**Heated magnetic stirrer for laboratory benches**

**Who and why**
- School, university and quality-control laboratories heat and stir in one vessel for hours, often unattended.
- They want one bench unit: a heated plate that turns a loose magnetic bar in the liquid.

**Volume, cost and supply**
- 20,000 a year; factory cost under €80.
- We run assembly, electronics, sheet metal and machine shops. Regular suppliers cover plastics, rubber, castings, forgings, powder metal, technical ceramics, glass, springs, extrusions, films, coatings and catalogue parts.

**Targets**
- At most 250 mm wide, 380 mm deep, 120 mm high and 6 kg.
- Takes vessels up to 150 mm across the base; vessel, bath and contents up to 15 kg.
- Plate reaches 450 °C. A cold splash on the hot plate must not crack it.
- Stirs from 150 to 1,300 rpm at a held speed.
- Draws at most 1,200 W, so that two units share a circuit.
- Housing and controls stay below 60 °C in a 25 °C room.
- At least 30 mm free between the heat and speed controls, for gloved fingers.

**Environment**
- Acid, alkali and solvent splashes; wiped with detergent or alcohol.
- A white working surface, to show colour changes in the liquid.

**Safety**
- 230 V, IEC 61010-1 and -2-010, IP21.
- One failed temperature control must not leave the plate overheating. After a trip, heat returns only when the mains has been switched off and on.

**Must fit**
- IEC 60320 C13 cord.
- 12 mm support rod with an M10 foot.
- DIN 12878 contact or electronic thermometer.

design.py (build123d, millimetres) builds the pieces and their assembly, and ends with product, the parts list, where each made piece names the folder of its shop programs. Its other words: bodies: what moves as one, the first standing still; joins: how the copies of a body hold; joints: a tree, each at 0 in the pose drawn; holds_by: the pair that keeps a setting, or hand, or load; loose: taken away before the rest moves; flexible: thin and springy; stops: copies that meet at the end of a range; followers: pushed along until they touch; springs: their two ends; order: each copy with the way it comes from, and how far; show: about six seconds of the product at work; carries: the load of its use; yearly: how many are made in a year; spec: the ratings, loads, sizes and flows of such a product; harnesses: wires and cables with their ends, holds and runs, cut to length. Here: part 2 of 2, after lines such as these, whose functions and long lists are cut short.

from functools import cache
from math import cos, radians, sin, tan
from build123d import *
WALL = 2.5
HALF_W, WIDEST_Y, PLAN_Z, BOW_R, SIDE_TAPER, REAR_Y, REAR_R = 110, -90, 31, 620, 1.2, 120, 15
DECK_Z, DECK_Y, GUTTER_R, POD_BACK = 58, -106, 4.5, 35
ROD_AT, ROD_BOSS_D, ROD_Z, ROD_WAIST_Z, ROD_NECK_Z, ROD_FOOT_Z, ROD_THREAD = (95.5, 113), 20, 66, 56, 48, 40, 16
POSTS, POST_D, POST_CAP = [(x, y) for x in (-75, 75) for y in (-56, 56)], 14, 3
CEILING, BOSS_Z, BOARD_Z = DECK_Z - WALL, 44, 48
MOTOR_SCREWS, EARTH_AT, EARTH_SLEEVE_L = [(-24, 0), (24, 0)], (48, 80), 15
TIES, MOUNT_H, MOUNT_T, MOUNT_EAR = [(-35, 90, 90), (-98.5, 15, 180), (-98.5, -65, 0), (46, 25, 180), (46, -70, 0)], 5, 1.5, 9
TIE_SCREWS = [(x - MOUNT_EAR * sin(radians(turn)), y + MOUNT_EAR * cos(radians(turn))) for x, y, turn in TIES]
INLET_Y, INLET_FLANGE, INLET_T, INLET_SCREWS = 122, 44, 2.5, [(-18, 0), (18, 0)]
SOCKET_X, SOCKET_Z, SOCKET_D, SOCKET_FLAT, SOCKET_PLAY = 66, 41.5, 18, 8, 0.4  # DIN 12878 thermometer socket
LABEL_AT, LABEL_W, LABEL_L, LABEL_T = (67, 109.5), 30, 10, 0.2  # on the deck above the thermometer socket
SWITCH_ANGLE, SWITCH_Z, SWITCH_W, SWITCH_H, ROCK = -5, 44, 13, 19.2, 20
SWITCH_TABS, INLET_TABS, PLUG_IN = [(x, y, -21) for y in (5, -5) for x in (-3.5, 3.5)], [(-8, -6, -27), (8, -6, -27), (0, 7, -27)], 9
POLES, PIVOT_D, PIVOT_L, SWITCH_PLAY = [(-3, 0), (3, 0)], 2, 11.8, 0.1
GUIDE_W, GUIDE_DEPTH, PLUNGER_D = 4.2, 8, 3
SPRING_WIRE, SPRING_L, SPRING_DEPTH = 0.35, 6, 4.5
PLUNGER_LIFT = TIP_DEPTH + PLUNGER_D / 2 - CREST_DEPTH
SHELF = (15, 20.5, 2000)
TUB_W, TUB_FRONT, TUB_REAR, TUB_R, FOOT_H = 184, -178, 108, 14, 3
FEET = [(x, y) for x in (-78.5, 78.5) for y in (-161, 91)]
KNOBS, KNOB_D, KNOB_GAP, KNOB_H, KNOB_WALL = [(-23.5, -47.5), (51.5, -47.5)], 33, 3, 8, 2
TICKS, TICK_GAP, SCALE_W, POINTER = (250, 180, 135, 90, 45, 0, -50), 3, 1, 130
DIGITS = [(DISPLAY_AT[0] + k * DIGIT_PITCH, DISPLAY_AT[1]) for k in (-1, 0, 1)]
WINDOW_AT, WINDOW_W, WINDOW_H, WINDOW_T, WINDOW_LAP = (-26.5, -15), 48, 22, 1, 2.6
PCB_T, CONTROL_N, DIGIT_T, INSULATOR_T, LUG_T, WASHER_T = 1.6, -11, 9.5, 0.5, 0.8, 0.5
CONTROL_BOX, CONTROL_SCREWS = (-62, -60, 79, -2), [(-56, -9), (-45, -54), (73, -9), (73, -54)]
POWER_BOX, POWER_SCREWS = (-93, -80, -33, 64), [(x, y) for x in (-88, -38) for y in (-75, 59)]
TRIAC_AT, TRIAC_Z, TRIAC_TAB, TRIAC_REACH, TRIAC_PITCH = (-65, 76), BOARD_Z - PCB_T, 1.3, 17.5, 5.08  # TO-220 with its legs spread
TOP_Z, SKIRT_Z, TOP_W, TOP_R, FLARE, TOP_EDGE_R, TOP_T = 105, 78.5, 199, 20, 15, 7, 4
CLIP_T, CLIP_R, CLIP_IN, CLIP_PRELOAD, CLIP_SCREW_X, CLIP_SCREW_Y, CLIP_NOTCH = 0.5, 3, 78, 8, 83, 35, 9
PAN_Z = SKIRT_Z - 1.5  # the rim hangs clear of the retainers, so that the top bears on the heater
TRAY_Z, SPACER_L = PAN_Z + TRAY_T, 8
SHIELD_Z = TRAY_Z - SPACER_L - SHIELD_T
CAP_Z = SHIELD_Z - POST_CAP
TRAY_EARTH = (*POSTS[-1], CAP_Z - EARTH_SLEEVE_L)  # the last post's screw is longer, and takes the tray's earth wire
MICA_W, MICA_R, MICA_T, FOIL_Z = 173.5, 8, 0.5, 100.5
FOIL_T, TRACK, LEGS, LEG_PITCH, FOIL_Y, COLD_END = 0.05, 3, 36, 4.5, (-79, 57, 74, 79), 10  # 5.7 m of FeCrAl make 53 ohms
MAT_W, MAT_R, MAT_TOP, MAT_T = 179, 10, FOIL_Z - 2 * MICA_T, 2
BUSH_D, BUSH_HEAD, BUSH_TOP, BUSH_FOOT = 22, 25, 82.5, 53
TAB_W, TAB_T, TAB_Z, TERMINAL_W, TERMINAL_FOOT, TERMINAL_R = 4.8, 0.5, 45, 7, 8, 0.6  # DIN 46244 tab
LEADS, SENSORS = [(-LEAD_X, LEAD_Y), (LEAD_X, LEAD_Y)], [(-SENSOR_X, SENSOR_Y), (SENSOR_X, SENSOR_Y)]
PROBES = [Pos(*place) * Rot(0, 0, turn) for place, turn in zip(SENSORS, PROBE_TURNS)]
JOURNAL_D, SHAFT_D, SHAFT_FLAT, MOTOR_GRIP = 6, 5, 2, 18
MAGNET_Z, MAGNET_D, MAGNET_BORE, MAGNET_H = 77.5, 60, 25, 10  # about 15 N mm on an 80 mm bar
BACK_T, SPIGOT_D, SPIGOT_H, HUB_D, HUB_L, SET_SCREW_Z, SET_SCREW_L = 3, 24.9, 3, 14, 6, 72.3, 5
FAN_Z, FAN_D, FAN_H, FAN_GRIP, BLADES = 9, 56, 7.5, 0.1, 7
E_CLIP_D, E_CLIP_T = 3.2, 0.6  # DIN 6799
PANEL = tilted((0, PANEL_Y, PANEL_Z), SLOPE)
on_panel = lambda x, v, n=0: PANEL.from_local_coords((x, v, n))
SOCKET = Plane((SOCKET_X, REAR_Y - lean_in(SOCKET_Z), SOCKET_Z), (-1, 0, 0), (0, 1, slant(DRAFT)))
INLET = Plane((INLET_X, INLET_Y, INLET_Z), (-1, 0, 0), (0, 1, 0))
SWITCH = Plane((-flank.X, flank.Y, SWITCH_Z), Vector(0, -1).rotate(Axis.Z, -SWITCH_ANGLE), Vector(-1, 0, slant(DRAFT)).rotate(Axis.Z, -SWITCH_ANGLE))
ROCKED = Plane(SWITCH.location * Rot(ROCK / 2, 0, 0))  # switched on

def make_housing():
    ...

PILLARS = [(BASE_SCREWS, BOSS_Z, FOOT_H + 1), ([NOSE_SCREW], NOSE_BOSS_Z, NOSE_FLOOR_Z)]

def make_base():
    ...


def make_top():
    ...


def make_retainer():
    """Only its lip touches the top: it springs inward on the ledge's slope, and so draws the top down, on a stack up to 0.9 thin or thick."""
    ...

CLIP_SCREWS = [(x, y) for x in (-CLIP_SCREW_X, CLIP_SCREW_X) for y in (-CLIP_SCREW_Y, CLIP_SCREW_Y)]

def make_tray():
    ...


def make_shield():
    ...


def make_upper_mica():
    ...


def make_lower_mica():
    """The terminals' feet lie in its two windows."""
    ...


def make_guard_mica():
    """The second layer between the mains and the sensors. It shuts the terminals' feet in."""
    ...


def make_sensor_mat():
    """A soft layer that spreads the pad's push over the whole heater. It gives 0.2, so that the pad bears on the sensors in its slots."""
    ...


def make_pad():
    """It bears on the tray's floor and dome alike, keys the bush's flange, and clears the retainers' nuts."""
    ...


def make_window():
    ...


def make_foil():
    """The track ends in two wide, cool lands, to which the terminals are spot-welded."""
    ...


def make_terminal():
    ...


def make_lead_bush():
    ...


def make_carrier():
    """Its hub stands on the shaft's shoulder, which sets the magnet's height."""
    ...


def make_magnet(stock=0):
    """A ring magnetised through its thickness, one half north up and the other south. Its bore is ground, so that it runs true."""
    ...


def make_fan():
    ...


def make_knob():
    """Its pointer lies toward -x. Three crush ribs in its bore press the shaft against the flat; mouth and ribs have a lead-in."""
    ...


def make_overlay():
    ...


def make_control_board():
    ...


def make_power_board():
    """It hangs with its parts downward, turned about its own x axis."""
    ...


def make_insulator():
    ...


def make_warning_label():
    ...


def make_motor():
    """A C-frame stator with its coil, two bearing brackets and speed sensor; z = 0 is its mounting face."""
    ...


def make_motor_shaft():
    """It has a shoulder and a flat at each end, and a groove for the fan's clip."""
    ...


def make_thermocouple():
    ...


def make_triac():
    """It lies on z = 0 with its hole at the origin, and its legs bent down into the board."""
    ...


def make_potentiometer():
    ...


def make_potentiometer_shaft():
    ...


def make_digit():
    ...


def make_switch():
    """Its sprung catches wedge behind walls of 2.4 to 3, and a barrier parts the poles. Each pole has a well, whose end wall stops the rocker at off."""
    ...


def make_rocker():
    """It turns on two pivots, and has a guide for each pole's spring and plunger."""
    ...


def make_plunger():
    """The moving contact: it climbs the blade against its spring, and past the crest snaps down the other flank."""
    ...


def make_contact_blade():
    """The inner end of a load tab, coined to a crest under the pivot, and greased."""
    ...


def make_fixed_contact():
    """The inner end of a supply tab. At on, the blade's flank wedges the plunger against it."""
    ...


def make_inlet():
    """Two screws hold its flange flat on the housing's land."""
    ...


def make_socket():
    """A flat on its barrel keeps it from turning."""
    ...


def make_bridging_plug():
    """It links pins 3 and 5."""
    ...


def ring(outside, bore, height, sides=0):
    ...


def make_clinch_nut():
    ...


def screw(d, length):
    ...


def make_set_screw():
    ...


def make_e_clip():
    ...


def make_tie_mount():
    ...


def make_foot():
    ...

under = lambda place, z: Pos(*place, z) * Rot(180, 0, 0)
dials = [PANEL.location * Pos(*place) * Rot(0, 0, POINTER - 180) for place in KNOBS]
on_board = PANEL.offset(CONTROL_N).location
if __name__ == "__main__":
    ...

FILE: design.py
    retainer, knob, pot, pot_shaft, digit, probe = make_retainer(), make_knob(), make_potentiometer(), make_potentiometer_shaft(), make_digit(), make_thermocouple()
    mount, terminal, washer, m3_short, m3_long = make_tie_mount(), make_terminal(), ring(8, 4.3, WASHER_T), screw(3, 4), screw(3, 8)
    seats = [*[(p, BOSS_Z - MOTOR_GRIP) for p in MOTOR_SCREWS], *[(p, CAP_Z) for p in POSTS[:-1]], (POSTS[-1], TRAY_EARTH[2] - LUG_T), (EARTH_AT, BOSS_Z - LUG_T)]
    heads = [under(place, z - WASHER_T) for place, z in seats]
    spacer, clinch_nut, foot, m3, m4, m4_long = ring(7.1, 4, SPACER_L), make_clinch_nut(), make_foot(), screw(3, 6), screw(4, 10), screw(4, 25)
    plunger, spring, blade, contact = make_plunger(), ring(PLUNGER_D, PLUNGER_D - 2 * SPRING_WIRE, SPRING_L), make_contact_blade(), make_fixed_contact()
    assembly = Compound(children=[
        Location() * make_housing(),  # Housing-1
        Location() * make_base(),  # Base-1
        *[Pos(*place, FOOT_H) * foot for place in FEET],  # Foot
        *[under(place, z - WALL) * m4 for places, z, _ in PILLARS for place in places],  # Base screw
        Location() * make_top(),  # Top-1
        Pos(0, 0, FOIL_Z + FOIL_T) * make_upper_mica(),  # Upper mica-1
        Pos(0, 0, FOIL_Z) * make_foil(),  # Heater foil-1
        *[Pos(*place) * terminal for place in LEADS],  # Heater terminal
        Pos(0, 0, FOIL_Z - MICA_T) * make_lower_mica(),  # Lower mica-1
        Pos(0, 0, MAT_TOP) * make_guard_mica(),  # Guard mica-1
        Pos(0, 0, MAT_TOP - MAT_T) * make_sensor_mat(),  # Sensor mat-1
        *[place * probe for place in PROBES],  # Thermocouple
        Location() * make_pad(),  # Pad-1
        Location() * make_lead_bush(),  # Lead bush-1
        Location() * make_tray(),  # Tray-1
        *[under(place, TRAY_Z) * spacer for place in POSTS],  # Spacer
        *[Pos(*place, TRAY_Z) * clinch_nut for place in CLIP_SCREWS],  # Clinch nut
        *[Rot(0, 0, angle) * retainer for angle in (0, 180)],  # Retainer
        *[under(place, PAN_Z - CLIP_T) * m3_short for place in CLIP_SCREWS],  # Retainer screw
        Pos(0, 0, SHIELD_Z) * make_shield(),  # Heat shield-1
        *[head * m4 for head in heads[2:5]],  # Post screw
        Pos(TRAY_EARTH) * ring(8, 4.3, EARTH_SLEEVE_L),  # Earth sleeve-1
        heads[5] * m4_long,  # Tray earth screw-1
        Pos(0, 0, BOSS_Z) * make_motor(),  # Motor-1
        Pos(0, 0, BOSS_Z) * make_motor_shaft(),  # Motor shaft-1
        *[head * m4_long for head in heads[:2]],  # Motor screw
        Location() * make_carrier(),  # Magnet carrier-1
        Pos(0, 0, MAGNET_Z) * make_magnet(),  # Magnet-1
        Pos(SHAFT_FLAT + SET_SCREW_L, 0, SET_SCREW_Z) * Rot(0, 90, 0) * make_set_screw(),  # Set screw-1
        Pos(0, 0, FAN_Z) * make_fan(),  # Fan-1
        Pos(0, 0, FAN_Z - E_CLIP_T) * make_e_clip(),  # Fan clip-1
        PANEL.location * make_overlay(),  # Overlay-1
        PANEL.location * Pos(*WINDOW_AT, -WINDOW_T) * make_window(),  # Window-1
        Pos(*LABEL_AT, DECK_Z) * make_warning_label(),  # Warning label-1
        *[dial * Pos(0, 0, KNOB_GAP) * knob for dial in dials],  # Knob
        on_board * Pos(0, 0, -PCB_T) * make_control_board(),  # Control board-1
        *[on_board * Pos(*place) * pot for place in KNOBS],  # Potentiometer
        *[dial * Pos(0, 0, CONTROL_N) * pot_shaft for dial in dials],  # Potentiometer shaft
        *[on_board * Pos(*place) * digit for place in DIGITS],  # LED digit
        *[on_board * under(place, -PCB_T) * m3 for place in CONTROL_SCREWS],  # Board screw
        under((0, 0), BOARD_Z) * make_power_board(),  # Power board-1
        *[under(place, BOARD_Z - PCB_T) * m3 for place in POWER_SCREWS],  # Board screw
        Pos(0, 0, CEILING - INSULATOR_T) * make_insulator(),  # Insulator-1
        *[Pos(x, y, BOARD_Z) * Rot(0, 0, turn) * mount for x, y, turn in TIES],  # Tie mount
        *[under(place, BOARD_Z - MOUNT_T) * m3 for place in TIE_SCREWS],  # Mount screw
        under(TRIAC_AT, TRIAC_Z) * make_triac(),  # Triac-1
        under(TRIAC_AT, TRIAC_Z - TRIAC_TAB) * m3,  # Triac screw-1
        SWITCH.location * make_switch(),  # Mains switch-1
        ROCKED.location * make_rocker(),  # Rocker-1
        *[ROCKED.location * Pos(*pole) * plunger for pole in POLES],  # Plunger
        *[ROCKED.location * Pos(*pole, -SPRING_DEPTH) * spring for pole in POLES],  # Plunger spring
        *[SWITCH.location * Pos(*pole) * blade for pole in POLES],  # Contact blade
        *[SWITCH.location * Pos(*pole) * contact for pole in POLES],  # Fixed contact
        INLET.location * make_inlet(),  # Mains inlet-1
        *[INLET.location * Pos(*place, INLET_T) * m3_long for place in INLET_SCREWS],  # Inlet screw
        SOCKET.location * make_socket(),  # Thermometer socket-1
        SOCKET.location * Pos(0, 0, -WALL - 3) * ring(21, SOCKET_D, 3, 6),  # Socket nut-1
        SOCKET.location * Pos(0, 0, 1.5) * make_bridging_plug(),  # Bridging plug-1
        *[under(*seat) * washer for seat in seats],  # Toothed washer
        heads[6] * screw(4, 8),  # Earth screw-1
    ])

made = lambda folder, material, finish: {"folder": folder, "material": material, "finish": finish}
unit = lambda name, finish, material, grams, **more: {"bought": name, "finish": finish, "material": material, "grams": grams, **more}
copies = lambda name, first, last: [f"{name}-{k}" for k in range(first, last + 1)]
put = lambda names, way, travel=40: {"put": names, "from": way, "travel": travel}
ABOVE, BELOW, FRONT, BEHIND = (0, 0, 1), (0, 0, -1), PANEL.z_dir, -PANEL.z_dir
MOTOR, POT = "shaded-pole motor 230 V 15 W with thermal cut-out and Hall speed sensor", "potentiometer 10k, 9 mm, 300 degrees, 6 mm flatted shaft"
ROCKER = "two-pole rocker switch 250 V 10 A, plunger springs 1.8 N each, operating force 5 N"
IN_SWITCH = [f"{name}-{k}" for name in ("Plunger", "Plunger spring", "Contact blade", "Fixed contact") for k in (1, 2)]
SOCKET_THREAD = {"d": SOCKET_D, "pitch": 0.75}
DIAL = [POINTER - TICKS[0], POINTER - TICKS[-1]]

# Wiring
LEFT, AHEAD, REARWARD = (-1, 0, 0), (0, -1, 0), (0, 1, 0)
plug = lambda board, ref: {"board": f"{board} board-1", "ref": ref}
end = lambda on, by, at, out, **more: {"on": on, "by": by, "at": at, "out": out, **more}
tie = lambda k, d, along: {"tie": f"Tie mount-{k}", "at": (*TIES[k - 1][:2], BOARD_Z - MOUNT_H - d / 2), "along": along}


def spades(on, plane, **tabs):
    pins = {name: plane.from_local_coords(at) for name, at in tabs.items()}
    return end(on, "spade 4.8", sum(pins.values(), Vector()) / len(pins), -plane.z_dir, pins=pins, row=plane.y_dir)


harnesses = [
    {"name": "Mains", "after": "Earth screw-1",
     "ends": {"inlet": spades("Mains inlet-1", INLET, L=INLET_TABS[0], N=INLET_TABS[1]),
              "switch": spades("Mains switch-1", SWITCH, **dict(zip(("L_IN", "N_IN", "L", "N"), SWITCH_TABS))), "board": plug("Power", "J1")},
     "holds": {"t1": tie(1, 5, LEFT), "t2": tie(2, 6, AHEAD), "t3": tie(3, 6, AHEAD)},
     "runs": [["inlet", 90, (12, 72, 18), (-8, 88, 22), "t1", 135, (-85, 90, 40), (-98, 70, 40), "t2", 85, "t3"],
              {"via": ["t3", 105, (-92, -108, 34), (-66, -124, 37), "switch"], "cover": "sleeve"},
              {"via": ["t2", 75, (-96, 33, 30), (-82, 35, 12), "board"], "cover": "sleeve"}],
     "wires": [["L_IN", "inlet.L", "switch.L_IN", "0.75 mm2 brown", 4.5], ["N_IN", "inlet.N", "switch.N_IN", "0.75 mm2 blue", 4.5],
               ["L", "switch.L", "board.1", "0.75 mm2 brown", 4.5], ["N", "switch.N", "board.2", "0.75 mm2 blue", 4.5]]},
    {"name": "Earth", "after": "Board screw-8",
     "ends": {"inlet": spades("Mains inlet-1", INLET, PE=INLET_TABS[2]), "housing": end("Housing-1", "ring M4", (*EARTH_AT, BOSS_Z), AHEAD, row=BELOW),
              "tray": end("Earth sleeve-1", "ring M4", TRAY_EARTH, LEFT, row=BELOW)},
     "runs": [["inlet", 55, (35, 60, 44), "housing"], ["inlet", 65, (30, 58, 50), "tray"]],
     "wires": [["PE", "inlet.PE", f"{to}.1", "0.75 mm2 green-yellow"] for to in ("housing", "tray")]},
    {"name": "Heater", "after": "Board screw-8",
     "ends": {**{f"tab{k}": end(f"Heater terminal-{k}", "spade 4.8", (*at, TAB_Z), BELOW, row=LEFT) for k, at in enumerate(LEADS, 1)}, "board": plug("Power", "J2")},
     "holds": {"fork": {"at": (-22, 52, 20), "along": (-0.8, -0.6, 0)}},
     "runs": [["tab1", 34, "fork"], ["tab2", 42, "fork"], {"via": ["fork", 65, (-52, 30, 13), "board"], "cover": "sleeve"}],
     "wires": [["L_SAFE", "tab1.1", "board.1", "1 mm2 white silicone", 4.4], ["HEAT_A2", "tab2.1", "board.5", "1 mm2 white silicone", 4.4]]},
    {"name": "Motor", "after": "Board screw-8",
     "ends": {"coil": end("Motor-1", "lead", (-18, -33, 23), LEFT), "board": plug("Power", "J3")},
     "runs": [["coil", 72, (-55, -22, 14), "board"]],
     "wires": [["LF", "coil.1", "board.1", "0.5 mm2 black", 0.12], ["MOTOR_A2", "coil.2", "board.4", "0.5 mm2 black", 0.12]]},
    {"name": "Link", "after": "Board screw-8",
     "ends": {"power": plug("Power", "J4"), "control": plug("Control", "J1")},
     "runs": [{"via": ["power", 112, (-40, -72, 24), (-49, -130, 26), "control"], "cover": "sleeve"}],
     "wires": [[net, f"power.{k}", f"control.{k}", f"AWG26 {colour}", 0.15]
               for k, (net, colour) in enumerate(zip(("HEAT", "RELAY", "MOTOR", "ZERO", "+12V", "GND"), ("orange", "white", "yellow", "grey", "red", "black")), 1)]},
    # The socket: a contact thermometer closes pins 1 and 2 at its set point; pin 3 feeds an electronic one, and the heater runs only while that current returns on pin 5
    {"name": "Sensors", "after": "Board screw-8",
     "ends": {**{f"probe{k}": end(f"Thermocouple-{k}", "lead", (*at, BUSH_FOOT - 2), BELOW) for k, at in enumerate(SENSORS, 1)},
              "hall": end("Motor-1", "lead", (0, 18, BOSS_Z + 1), REARWARD), "socket": end("Thermometer socket-1", "solder", SOCKET.from_local_coords((0, 0, -14)), -SOCKET.z_dir),
              "heat": {**plug("Control", "J2"), "fitted_in_place": True}, "speed": plug("Control", "J3"), "loop": {**plug("Control", "J4"), "fitted_in_place": True}},
     "holds": {"t4": tie(4, 5.4, AHEAD), "t5": tie(5, 5.4, AHEAD)},
     "runs": [*[{"via": via, "cover": "sleeve"} for via in (["probe1", 80, (6, 52, 37), (38, 44, 38), "t4"], ["probe2", 75, (14, 55, 39), (40, 46, 40), "t4"], ["t4", 100, "t5"])],
              ["hall", 70, (14, 34, 45), (38, 40, 43), "t4"], ["socket", 90, (62, 62, 35), "t4"], *[["t5", 95, (48, -110, 32), (x, -134, 29), name] for x, name in ((38, "heat"), (50, "speed"), (62, "loop"))]],
     "cables": [{"kind": "2x0.14 type K thermocouple cable, glass-braided", "d": 2, "from": f"probe{k}", "to": "heat",
                 "cores": [[f"TC{k}{sign}", f"{n}", f"{2 * k - 2 + n}", colour, 0.001] for n, sign, colour in ((1, "-", "white"), (2, "+", "green"))]} for k in (1, 2)],
     "wires": [*[[net, f"hall.{k}", f"speed.{k}", f"AWG26 {colour}", 0.01] for k, (net, colour) in enumerate((("+5V", "red"), ("TACHO", "yellow"), ("GND", "black")), 1)],
               *[[net, f"socket.{k}", f"loop.{k}", f"AWG26 {colour}", 0.02] for k, net, colour in ((1, "CONTACT", "grey"), (2, "GND", "black"), (3, "FEED", "orange"), (5, "LOOP", "violet"))]]}]

product = {
    "name": "Magnetic hotplate stirrer",
    "yearly": 20000,
    "pieces": {
        "Housing": made("housing", "aluminium A380", "#1d5cc8 paint"),
        "Base": made("base", "PC-ABS V0", "#36464c plastic"),
        "Top": made("top", "glass-ceramic LAS", "#e4eaee"),  # lithium aluminosilicate, white throughout, expansion about 1e-6 per K
        "Upper mica": made("upper_mica", "mica sheet", "#b9ab8a"),  # all three micas are phlogopite, for 700 C
        "Lower mica": made("lower_mica", "mica sheet", "#b9ab8a"),
        "Guard mica": made("guard_mica", "mica sheet", "#b9ab8a"),
        "Heater foil": made("heater_foil", "kanthal FeCrAl", "stainless steel"),
        "Heater terminal": made("heater_terminal", "stainless steel 304", "stainless steel"),
        "Sensor mat": made("sensor_mat", "ceramic fibre board", "white"),  # the soft grade, ceramic fibre paper
        "Pad": made("pad", "microporous ceramic fibre board", "white"),  # fumed silica bound with fibres, and an opacifier
        "Lead bush": made("lead_bush", "ceramic steatite", "white"),
        "Tray": made("tray", "stainless steel 304", "stainless steel"),
        "Retainer": {**made("retainer", "stainless spring steel 301", "stainless steel"), "flexible": True},
        "Heat shield": made("heat_shield", "stainless steel 304", "stainless steel"),
        "Magnet carrier": made("magnet_carrier", "sintered steel", "blackened steel"),
        "Magnet": made("magnet", "ceramic ferrite magnet", "dark grey"),
        "Fan": made("fan", "PA6 V0", "black plastic"),
        "Overlay": made("overlay", "polyester film", "#1a5ee0 plastic"),
        "Window": made("window", "PC V0", "clear"),
        "Knob": made("knob", "ABS", "#1d5cc0 plastic"),
        "Control board": made("control_board", "FR4", "green"),
        "Power board": made("power_board", "FR4", "green"),
        "Insulator": made("insulator", "polyester film", "white plastic"),
        "Warning label": made("warning_label", "polyester film", "#f2c21a plastic"),  # printed "Pull plug only with plate cold and empty. Hold housing."
        "Motor": unit(MOTOR, "zinc steel", "steel", 680),
        "Motor shaft": unit(MOTOR, "stainless steel", "steel", 12),  # the motor comes with its shaft cut to order
        "Thermocouple": unit("type K sheathed thermocouple 2 mm, insulated junction, 1000 C, with glass-braided leads", "stainless steel", "stainless steel 310", 2),
        "Potentiometer": unit(POT, "zinc steel", "steel", 3),
        "Potentiometer shaft": unit(POT, "black plastic", "PA6-GF30", 1),
        "Triac": unit("triac BTA16-600B, TO-220 with insulated tab", "black plastic", "epoxy moulding compound", 2),  # on heat-conducting paste
        "LED digit": unit("seven-segment LED display 0.39 in, red, 2 V 10 mA", "#3a1420 plastic", "PBT-GF30", 1),
        "Mains switch": unit(ROCKER, "black plastic", "PA6 V0", 5),
        "Rocker": unit(ROCKER, "black plastic", "PA6 V0", 1),
        "Plunger": unit(ROCKER, "silver", "brass", 0.3),
        "Plunger spring": unit(ROCKER, "zinc steel", "spring steel", 0.06),  # 7 active coils, free length 7.5
        "Contact blade": unit(ROCKER, "silver", "brass", 0.1),
        "Fixed contact": unit(ROCKER, "silver", "brass", 0.1),
        "Mains inlet": unit("IEC 60320 C14 screw-on inlet 250 V 10 A with two fuses 5 x 20 T6.3A", "black plastic", "PA6 V0", 18),
        "Thermometer socket": unit("DIN 12878 panel socket, 5 pins", "nickel", "brass", 9, threads=[{"male": True, **SOCKET_THREAD, "from": [0, 0, 0], "to": [0, 0, -14]}]),
        "Socket nut": unit("panel nut M18x0.75", "nickel", "brass", 2, threads=[{"male": False, **SOCKET_THREAD, "from": [0, 0, 0], "to": [0, 0, 3]}]),
        "Bridging plug": unit("DIN 12878 bridging plug", "black plastic", "PA6", 5),
        "Toothed washer": unit("toothed lock washer DIN 6798 A4.3", "zinc steel", "spring steel", 0.2),
        "Earth sleeve": unit("plain spacer 8 x 4.3 x 15", "nickel", "brass", 4.5),
        "Tie mount": unit("screw-on cable tie mount 18 x 7, 105 C", "white plastic", "PA6 V0", 0.4),
        "Foot": {"bought": "FOOT 20x3"},
        "Spacer": {"bought": "STANDOFF M4x8", "finish": "stainless steel"},  # hardened and self-clinching; its head and groove are left off
        "Clinch nut": {"bought": "CLINCH M3", "material": "stainless steel 17-4PH", "finish": "stainless steel"},  # hardened, for stainless sheet; its knurl and groove are left off
        "Retainer screw": {"bought": "ISO7045 M3x4", "finish": "stainless steel"},
        "Board screw": {"bought": "ISO7045 M3x6"},
        "Mount screw": {"bought": "ISO7045 M3x6"},
        "Triac screw": {"bought": "ISO7045 M3x6"},
        "Inlet screw": {"bought": "ISO7045 M3x8", "finish": "stainless steel"},
        "Base screw": {"bought": "ISO7045 M4x10"},
        "Post screw": {"bought": "ISO7045 M4x10", "finish": "stainless steel"},
        "Motor screw": {"bought": "ISO7045 M4x25"},
        "Tray earth screw": {"bought": "ISO7045 M4x25", "finish": "stainless steel"},
        "Earth screw": {"bought": "ISO7045 M4x8"},
        "Fan clip": {"bought": "DIN6799 3.2"},
        "Set screw": {"bought": "ISO4026 M3x5"}},  # flat point, set with thread locker for 200 C
    "bodies": {
        "frame": ["Housing-1"],
        "rotor": ["Motor shaft-1", "Magnet carrier-1", "Magnet-1", "Set screw-1", "Fan-1", "Fan clip-1"],
        "heat knob": ["Knob-1", "Potentiometer shaft-1"],
        "speed knob": ["Knob-2", "Potentiometer shaft-2"],
        "rocker": ["Rocker-1", *copies("Plunger spring", 1, 2)],
        **{f"plunger {k}": [f"Plunger-{k}"] for k in (1, 2)},
        "plug": ["Bridging plug-1"]},
    "joins": [
        *[[name, "Tray-1", "press"] for name in copies("Spacer", 1, 4) + copies("Clinch nut", 1, 4)],
        *[[name, "Base-1", "glue"] for name in copies("Foot", 1, 4)],
        *[[name, "Heater foil-1", "weld"] for name in copies("Heater terminal", 1, 2)],  # four micro spot welds on each foot
        # The heater is hot-pressed into one plate with silicate cement for 1000 C, which fixes every leg of the track
        ["Heater foil-1", "Upper mica-1", "glue"], ["Lower mica-1", "Heater foil-1", "glue"], ["Guard mica-1", "Lower mica-1", "glue"],
        ["Triac-1", "Power board-1", "solder"], ["Fan-1", "Motor shaft-1", "press"],
        *[[name, "Control board-1", "solder"] for name in copies("Potentiometer", 1, 2) + copies("LED digit", 1, 3)],
        *[[f"Knob-{k}", f"Potentiometer shaft-{k}", "press"] for k in (1, 2)],
        ["Magnet-1", "Magnet carrier-1", "glue"],  # silicone adhesive for 250 C, before it is magnetised
        ["Fan clip-1", "Motor shaft-1", "snap"], ["Mains switch-1", "Housing-1", "snap"],
        ["Overlay-1", "Housing-1", "glue"], ["Window-1", "Overlay-1", "glue"], ["Insulator-1", "Housing-1", "glue"],
        ["Warning label-1", "Housing-1", "glue"]],
    "joints": [
        {"name": "stir", "type": "hinge", "on": "frame", "moves": "rotor", "at": (0, 0, BOSS_Z), "axis": ABOVE},
        *[{"name": name, "type": "hinge", "on": "frame", "moves": f"{name} knob", "at": on_panel(*KNOBS[k - 1]), "axis": BEHIND, "range": DIAL,
           "holds_by": [f"Potentiometer-{k}", f"Potentiometer shaft-{k}"]} for k, name in ((1, "heat"), (2, "speed"))],
        {"name": "mains", "type": "hinge", "on": "frame", "moves": "rocker", "at": SWITCH.origin, "axis": -SWITCH.x_dir, "range": [0, ROCK], "holds_by": ["Contact blade-1", "Plunger-1"]},
        *[{"name": f"pole {k}", "type": "slide", "on": "rocker", "moves": f"plunger {k}", "at": ROCKED.from_local_coords((*pole, -SPRING_DEPTH)), "axis": ROCKED.z_dir,
           "range": [0, PLUNGER_LIFT]} for k, pole in enumerate(POLES, 1)],
        {"name": "bridge", "type": "slide", "on": "frame", "moves": "plug", "at": SOCKET.origin, "axis": SOCKET.z_dir, "range": [0, PLUG_IN + 3], "loose": True}],
    "stops": [{"joint": "mains", "at": 0, "between": ["Plunger-1", "Fixed contact-1"]}, {"joint": "mains", "at": ROCK, "between": ["Rocker-1", "Mains switch-1"]}],
    "followers": [{"joint": f"pole {k}", "between": [f"Plunger-{k}", f"Contact blade-{k}"], "toward": -1} for k in (1, 2)],
    "springs": [{"copy": f"Plunger spring-{k}", "from": [f"plunger {k}", ROCKED.from_local_coords((*pole, -SPRING_DEPTH))],
                 "to": ["rocker", ROCKED.from_local_coords((*pole, SPRING_L - SPRING_DEPTH))]} for k, pole in enumerate(POLES, 1)],
    "order": [
        put(["Housing-1"], ABOVE), put(["Warning label-1"], ABOVE),
        {"group": "overlay", "steps": [put(["Overlay-1"], FRONT), put(["Window-1"], BEHIND)]}, put(["@overlay"], FRONT),
        put(["Mains switch-1", "Rocker-1", *IN_SWITCH], SWITCH.z_dir), put(["Mains inlet-1"], REARWARD), put(copies("Inlet screw", 1, 2), REARWARD),
        put(["Thermometer socket-1"], SOCKET.z_dir), put(["Socket nut-1"], -SOCKET.z_dir, 15),
        put(["Motor-1", "Motor shaft-1"], BELOW, 80), put(copies("Toothed washer", 1, 2), BELOW), put(copies("Motor screw", 1, 2), BELOW),
        {"group": "drive magnet", "steps": [put(["Magnet carrier-1"], ABOVE), put(["Magnet-1"], ABOVE)]}, put(["@drive magnet"], ABOVE), put(["Set screw-1"], (1, 0, 0)),
        put(["Heat shield-1"], ABOVE),
        {"group": "hot top", "steps": [
            put(["Top-1"], ABOVE),
            {"group": "heater", "steps": [put(["Heater foil-1"], BELOW), put(copies("Heater terminal", 1, 2), BELOW), put(["Upper mica-1"], ABOVE),
                                          put(["Lower mica-1"], BELOW, 60), put(["Guard mica-1"], BELOW, 60)]},
            put(["@heater"], BELOW), put(copies("Thermocouple", 1, 2), BELOW), put(["Sensor mat-1"], BELOW, 60), put(["Pad-1"], BELOW, 60), put(["Lead bush-1"], BELOW, 60),
            {"group": "tray", "steps": [put(["Tray-1"], ABOVE), put(copies("Spacer", 1, 4) + copies("Clinch nut", 1, 4), ABOVE)]}, put(["@tray"], BELOW, 60),
            put(["Retainer-1"], (1, 0, 0)), put(["Retainer-2"], (-1, 0, 0)), put(copies("Retainer screw", 1, 4), BELOW)]},
        put(["@hot top"], ABOVE, 60), put([*copies("Toothed washer", 3, 5), "Earth sleeve-1"], BELOW, 60), put(copies("Post screw", 1, 3), BELOW, 60),
        {"group": "controls", "steps": [
            put(["Control board-1"], FRONT), put(copies("LED digit", 1, 3), FRONT),
            *[put([f"Potentiometer-{k}", f"Potentiometer shaft-{k}"], FRONT) for k in (1, 2)]]},
        put(["@controls"], BEHIND, 70), put(copies("Board screw", 1, 4), BEHIND),
        put(["Insulator-1", *copies("Tie mount", 1, 5)], BELOW), put(copies("Mount screw", 1, 5), BELOW),
        {"group": "power", "steps": [put(["Power board-1"], BELOW), put(["Triac-1"], BELOW)]}, put(["@power"], BELOW), put([*copies("Board screw", 5, 8), "Triac screw-1"], BELOW),
        put(copies("Toothed washer", 6, 7), BELOW), put(["Tray earth screw-1", "Earth screw-1"], BELOW),
        put(["Fan-1"], BELOW), put(["Fan clip-1"], LEFT, 10),
        put(["Base-1"], BELOW, 60), put(copies("Base screw", 1, 5), BELOW, 60), put(copies("Foot", 1, 4), BELOW),
        put(copies("Knob", 1, 2), FRONT), put(["Bridging plug-1"], SOCKET.z_dir)],
    "show": [
        {"move": {"heat": DIAL[0], "speed": DIAL[0], "mains": ROCK}, "seconds": 1},
        {"move": {"mains": 0}, "seconds": 0.4},
        {"light": True, "move": {"heat": 90}, "seconds": 1.2},
        {"light": True, "move": {"speed": 85, "stir": 360}, "seconds": 1},
        {"light": True, "move": {"stir": 2880}, "seconds": 2.5, "steady": True}],
    "harnesses": harnesses,
    "carries": [{"on": ["Top-1"], "newtons": 180}],
    "spec": {
        "size": [220, 330, 105], "grams": 5000, "volts": 230, "watts": 1020, "ip": 21, "rpm": 1500, "range_c": [5, 40],
        "hot": {"Heater foil-1": 590, "Top-1": 500}, "mates": [["Housing-1", "M10"]],
        "acts": [
            {"act": "screw in rod", "mate": "rod 12", "at": (*ROD_AT, ROD_Z), "hold": "Housing-1", "by": ["M10 thread", "seat on the boss"],
             "curve": [[0, 30], [3500, 60], [3600, 2500]], "source": "usual, 2 to 3 N m"},
            {"act": "pull bridging plug", "joint": "bridge", "from": 0, "to": PLUG_IN + 3, "grip": "Bridging plug-1", "at": SOCKET.from_local_coords((0, 0, 8)), "hold": "Housing-1",
             "by": ["spring contacts of the bought socket"], "curve": [[0, 0], [0.3, 18], [1, 14], [PLUG_IN - 2, 10], [PLUG_IN - 1, 0], [PLUG_IN + 3, 0]], "source": "usual, 10 to 30 N"},
            {"act": "plug in cord", "mate": "IEC C13 connector", "at": INLET.from_local_coords((0, 5, 2.6)), "hold": "Housing-1",
             "by": ["spring contacts of the connector"], "curve": [[0, 0], [3, 10], [6, 40], [16, 30], [17, 60]], "source": "usual, 20 to 60 N"},
            {"act": "place vessel", "mate": "beaker 1000", "at": (0, 0, TOP_Z), "hold": "Top-1", "by": ["weight of the full beaker"], "curve": [[0, 13], [50, 13]], "source": "worked"},
            {"act": "switch on", "joint": "mains", "from": ROCK, "to": 0, "grip": "Rocker-1", "at": SWITCH.from_local_coords((0, -6, 3)), "hold": "Housing-1",
             "by": [*copies("Plunger spring", 1, 2), *[[f"Plunger-{k}", f"Contact blade-{k}"] for k in (1, 2)], "grease"],
             "curve": [[ROCK, 0], [19.5, 4.8], [18, 4.8], [14, 2.7], [10, 0.8], [8, 0], [2, -2.3], [0.5, -2.3], [0, 0]], "source": "worked"},
            *[{"act": f"set {name}", "joint": name, "from": DIAL[0], "to": DIAL[1], "grip": f"Knob-{k}", "at": on_panel(*KNOBS[k - 1], KNOB_GAP + KNOB_H / 2), "hold": "Housing-1",
               "by": ["grease", "wiper of the bought potentiometer"], "curve": [[DIAL[0], 20], [DIAL[0] + 5, 15], [DIAL[1] - 2, 15], [DIAL[1], 30]],
               "source": "usual, 10 to 30 N mm"} for k, name in ((2, "speed"), (1, "heat"))],
            {"act": "lift", "mate": "bench", "grip": "Base-1", "at": (HALF_W - 8, SHELF[0], SHELF[1]), "hold": "Base-1", "by": ["weight"], "curve": [[0, 36], [50, 36]], "source": "worked"}]},  # with no vessel on it
}
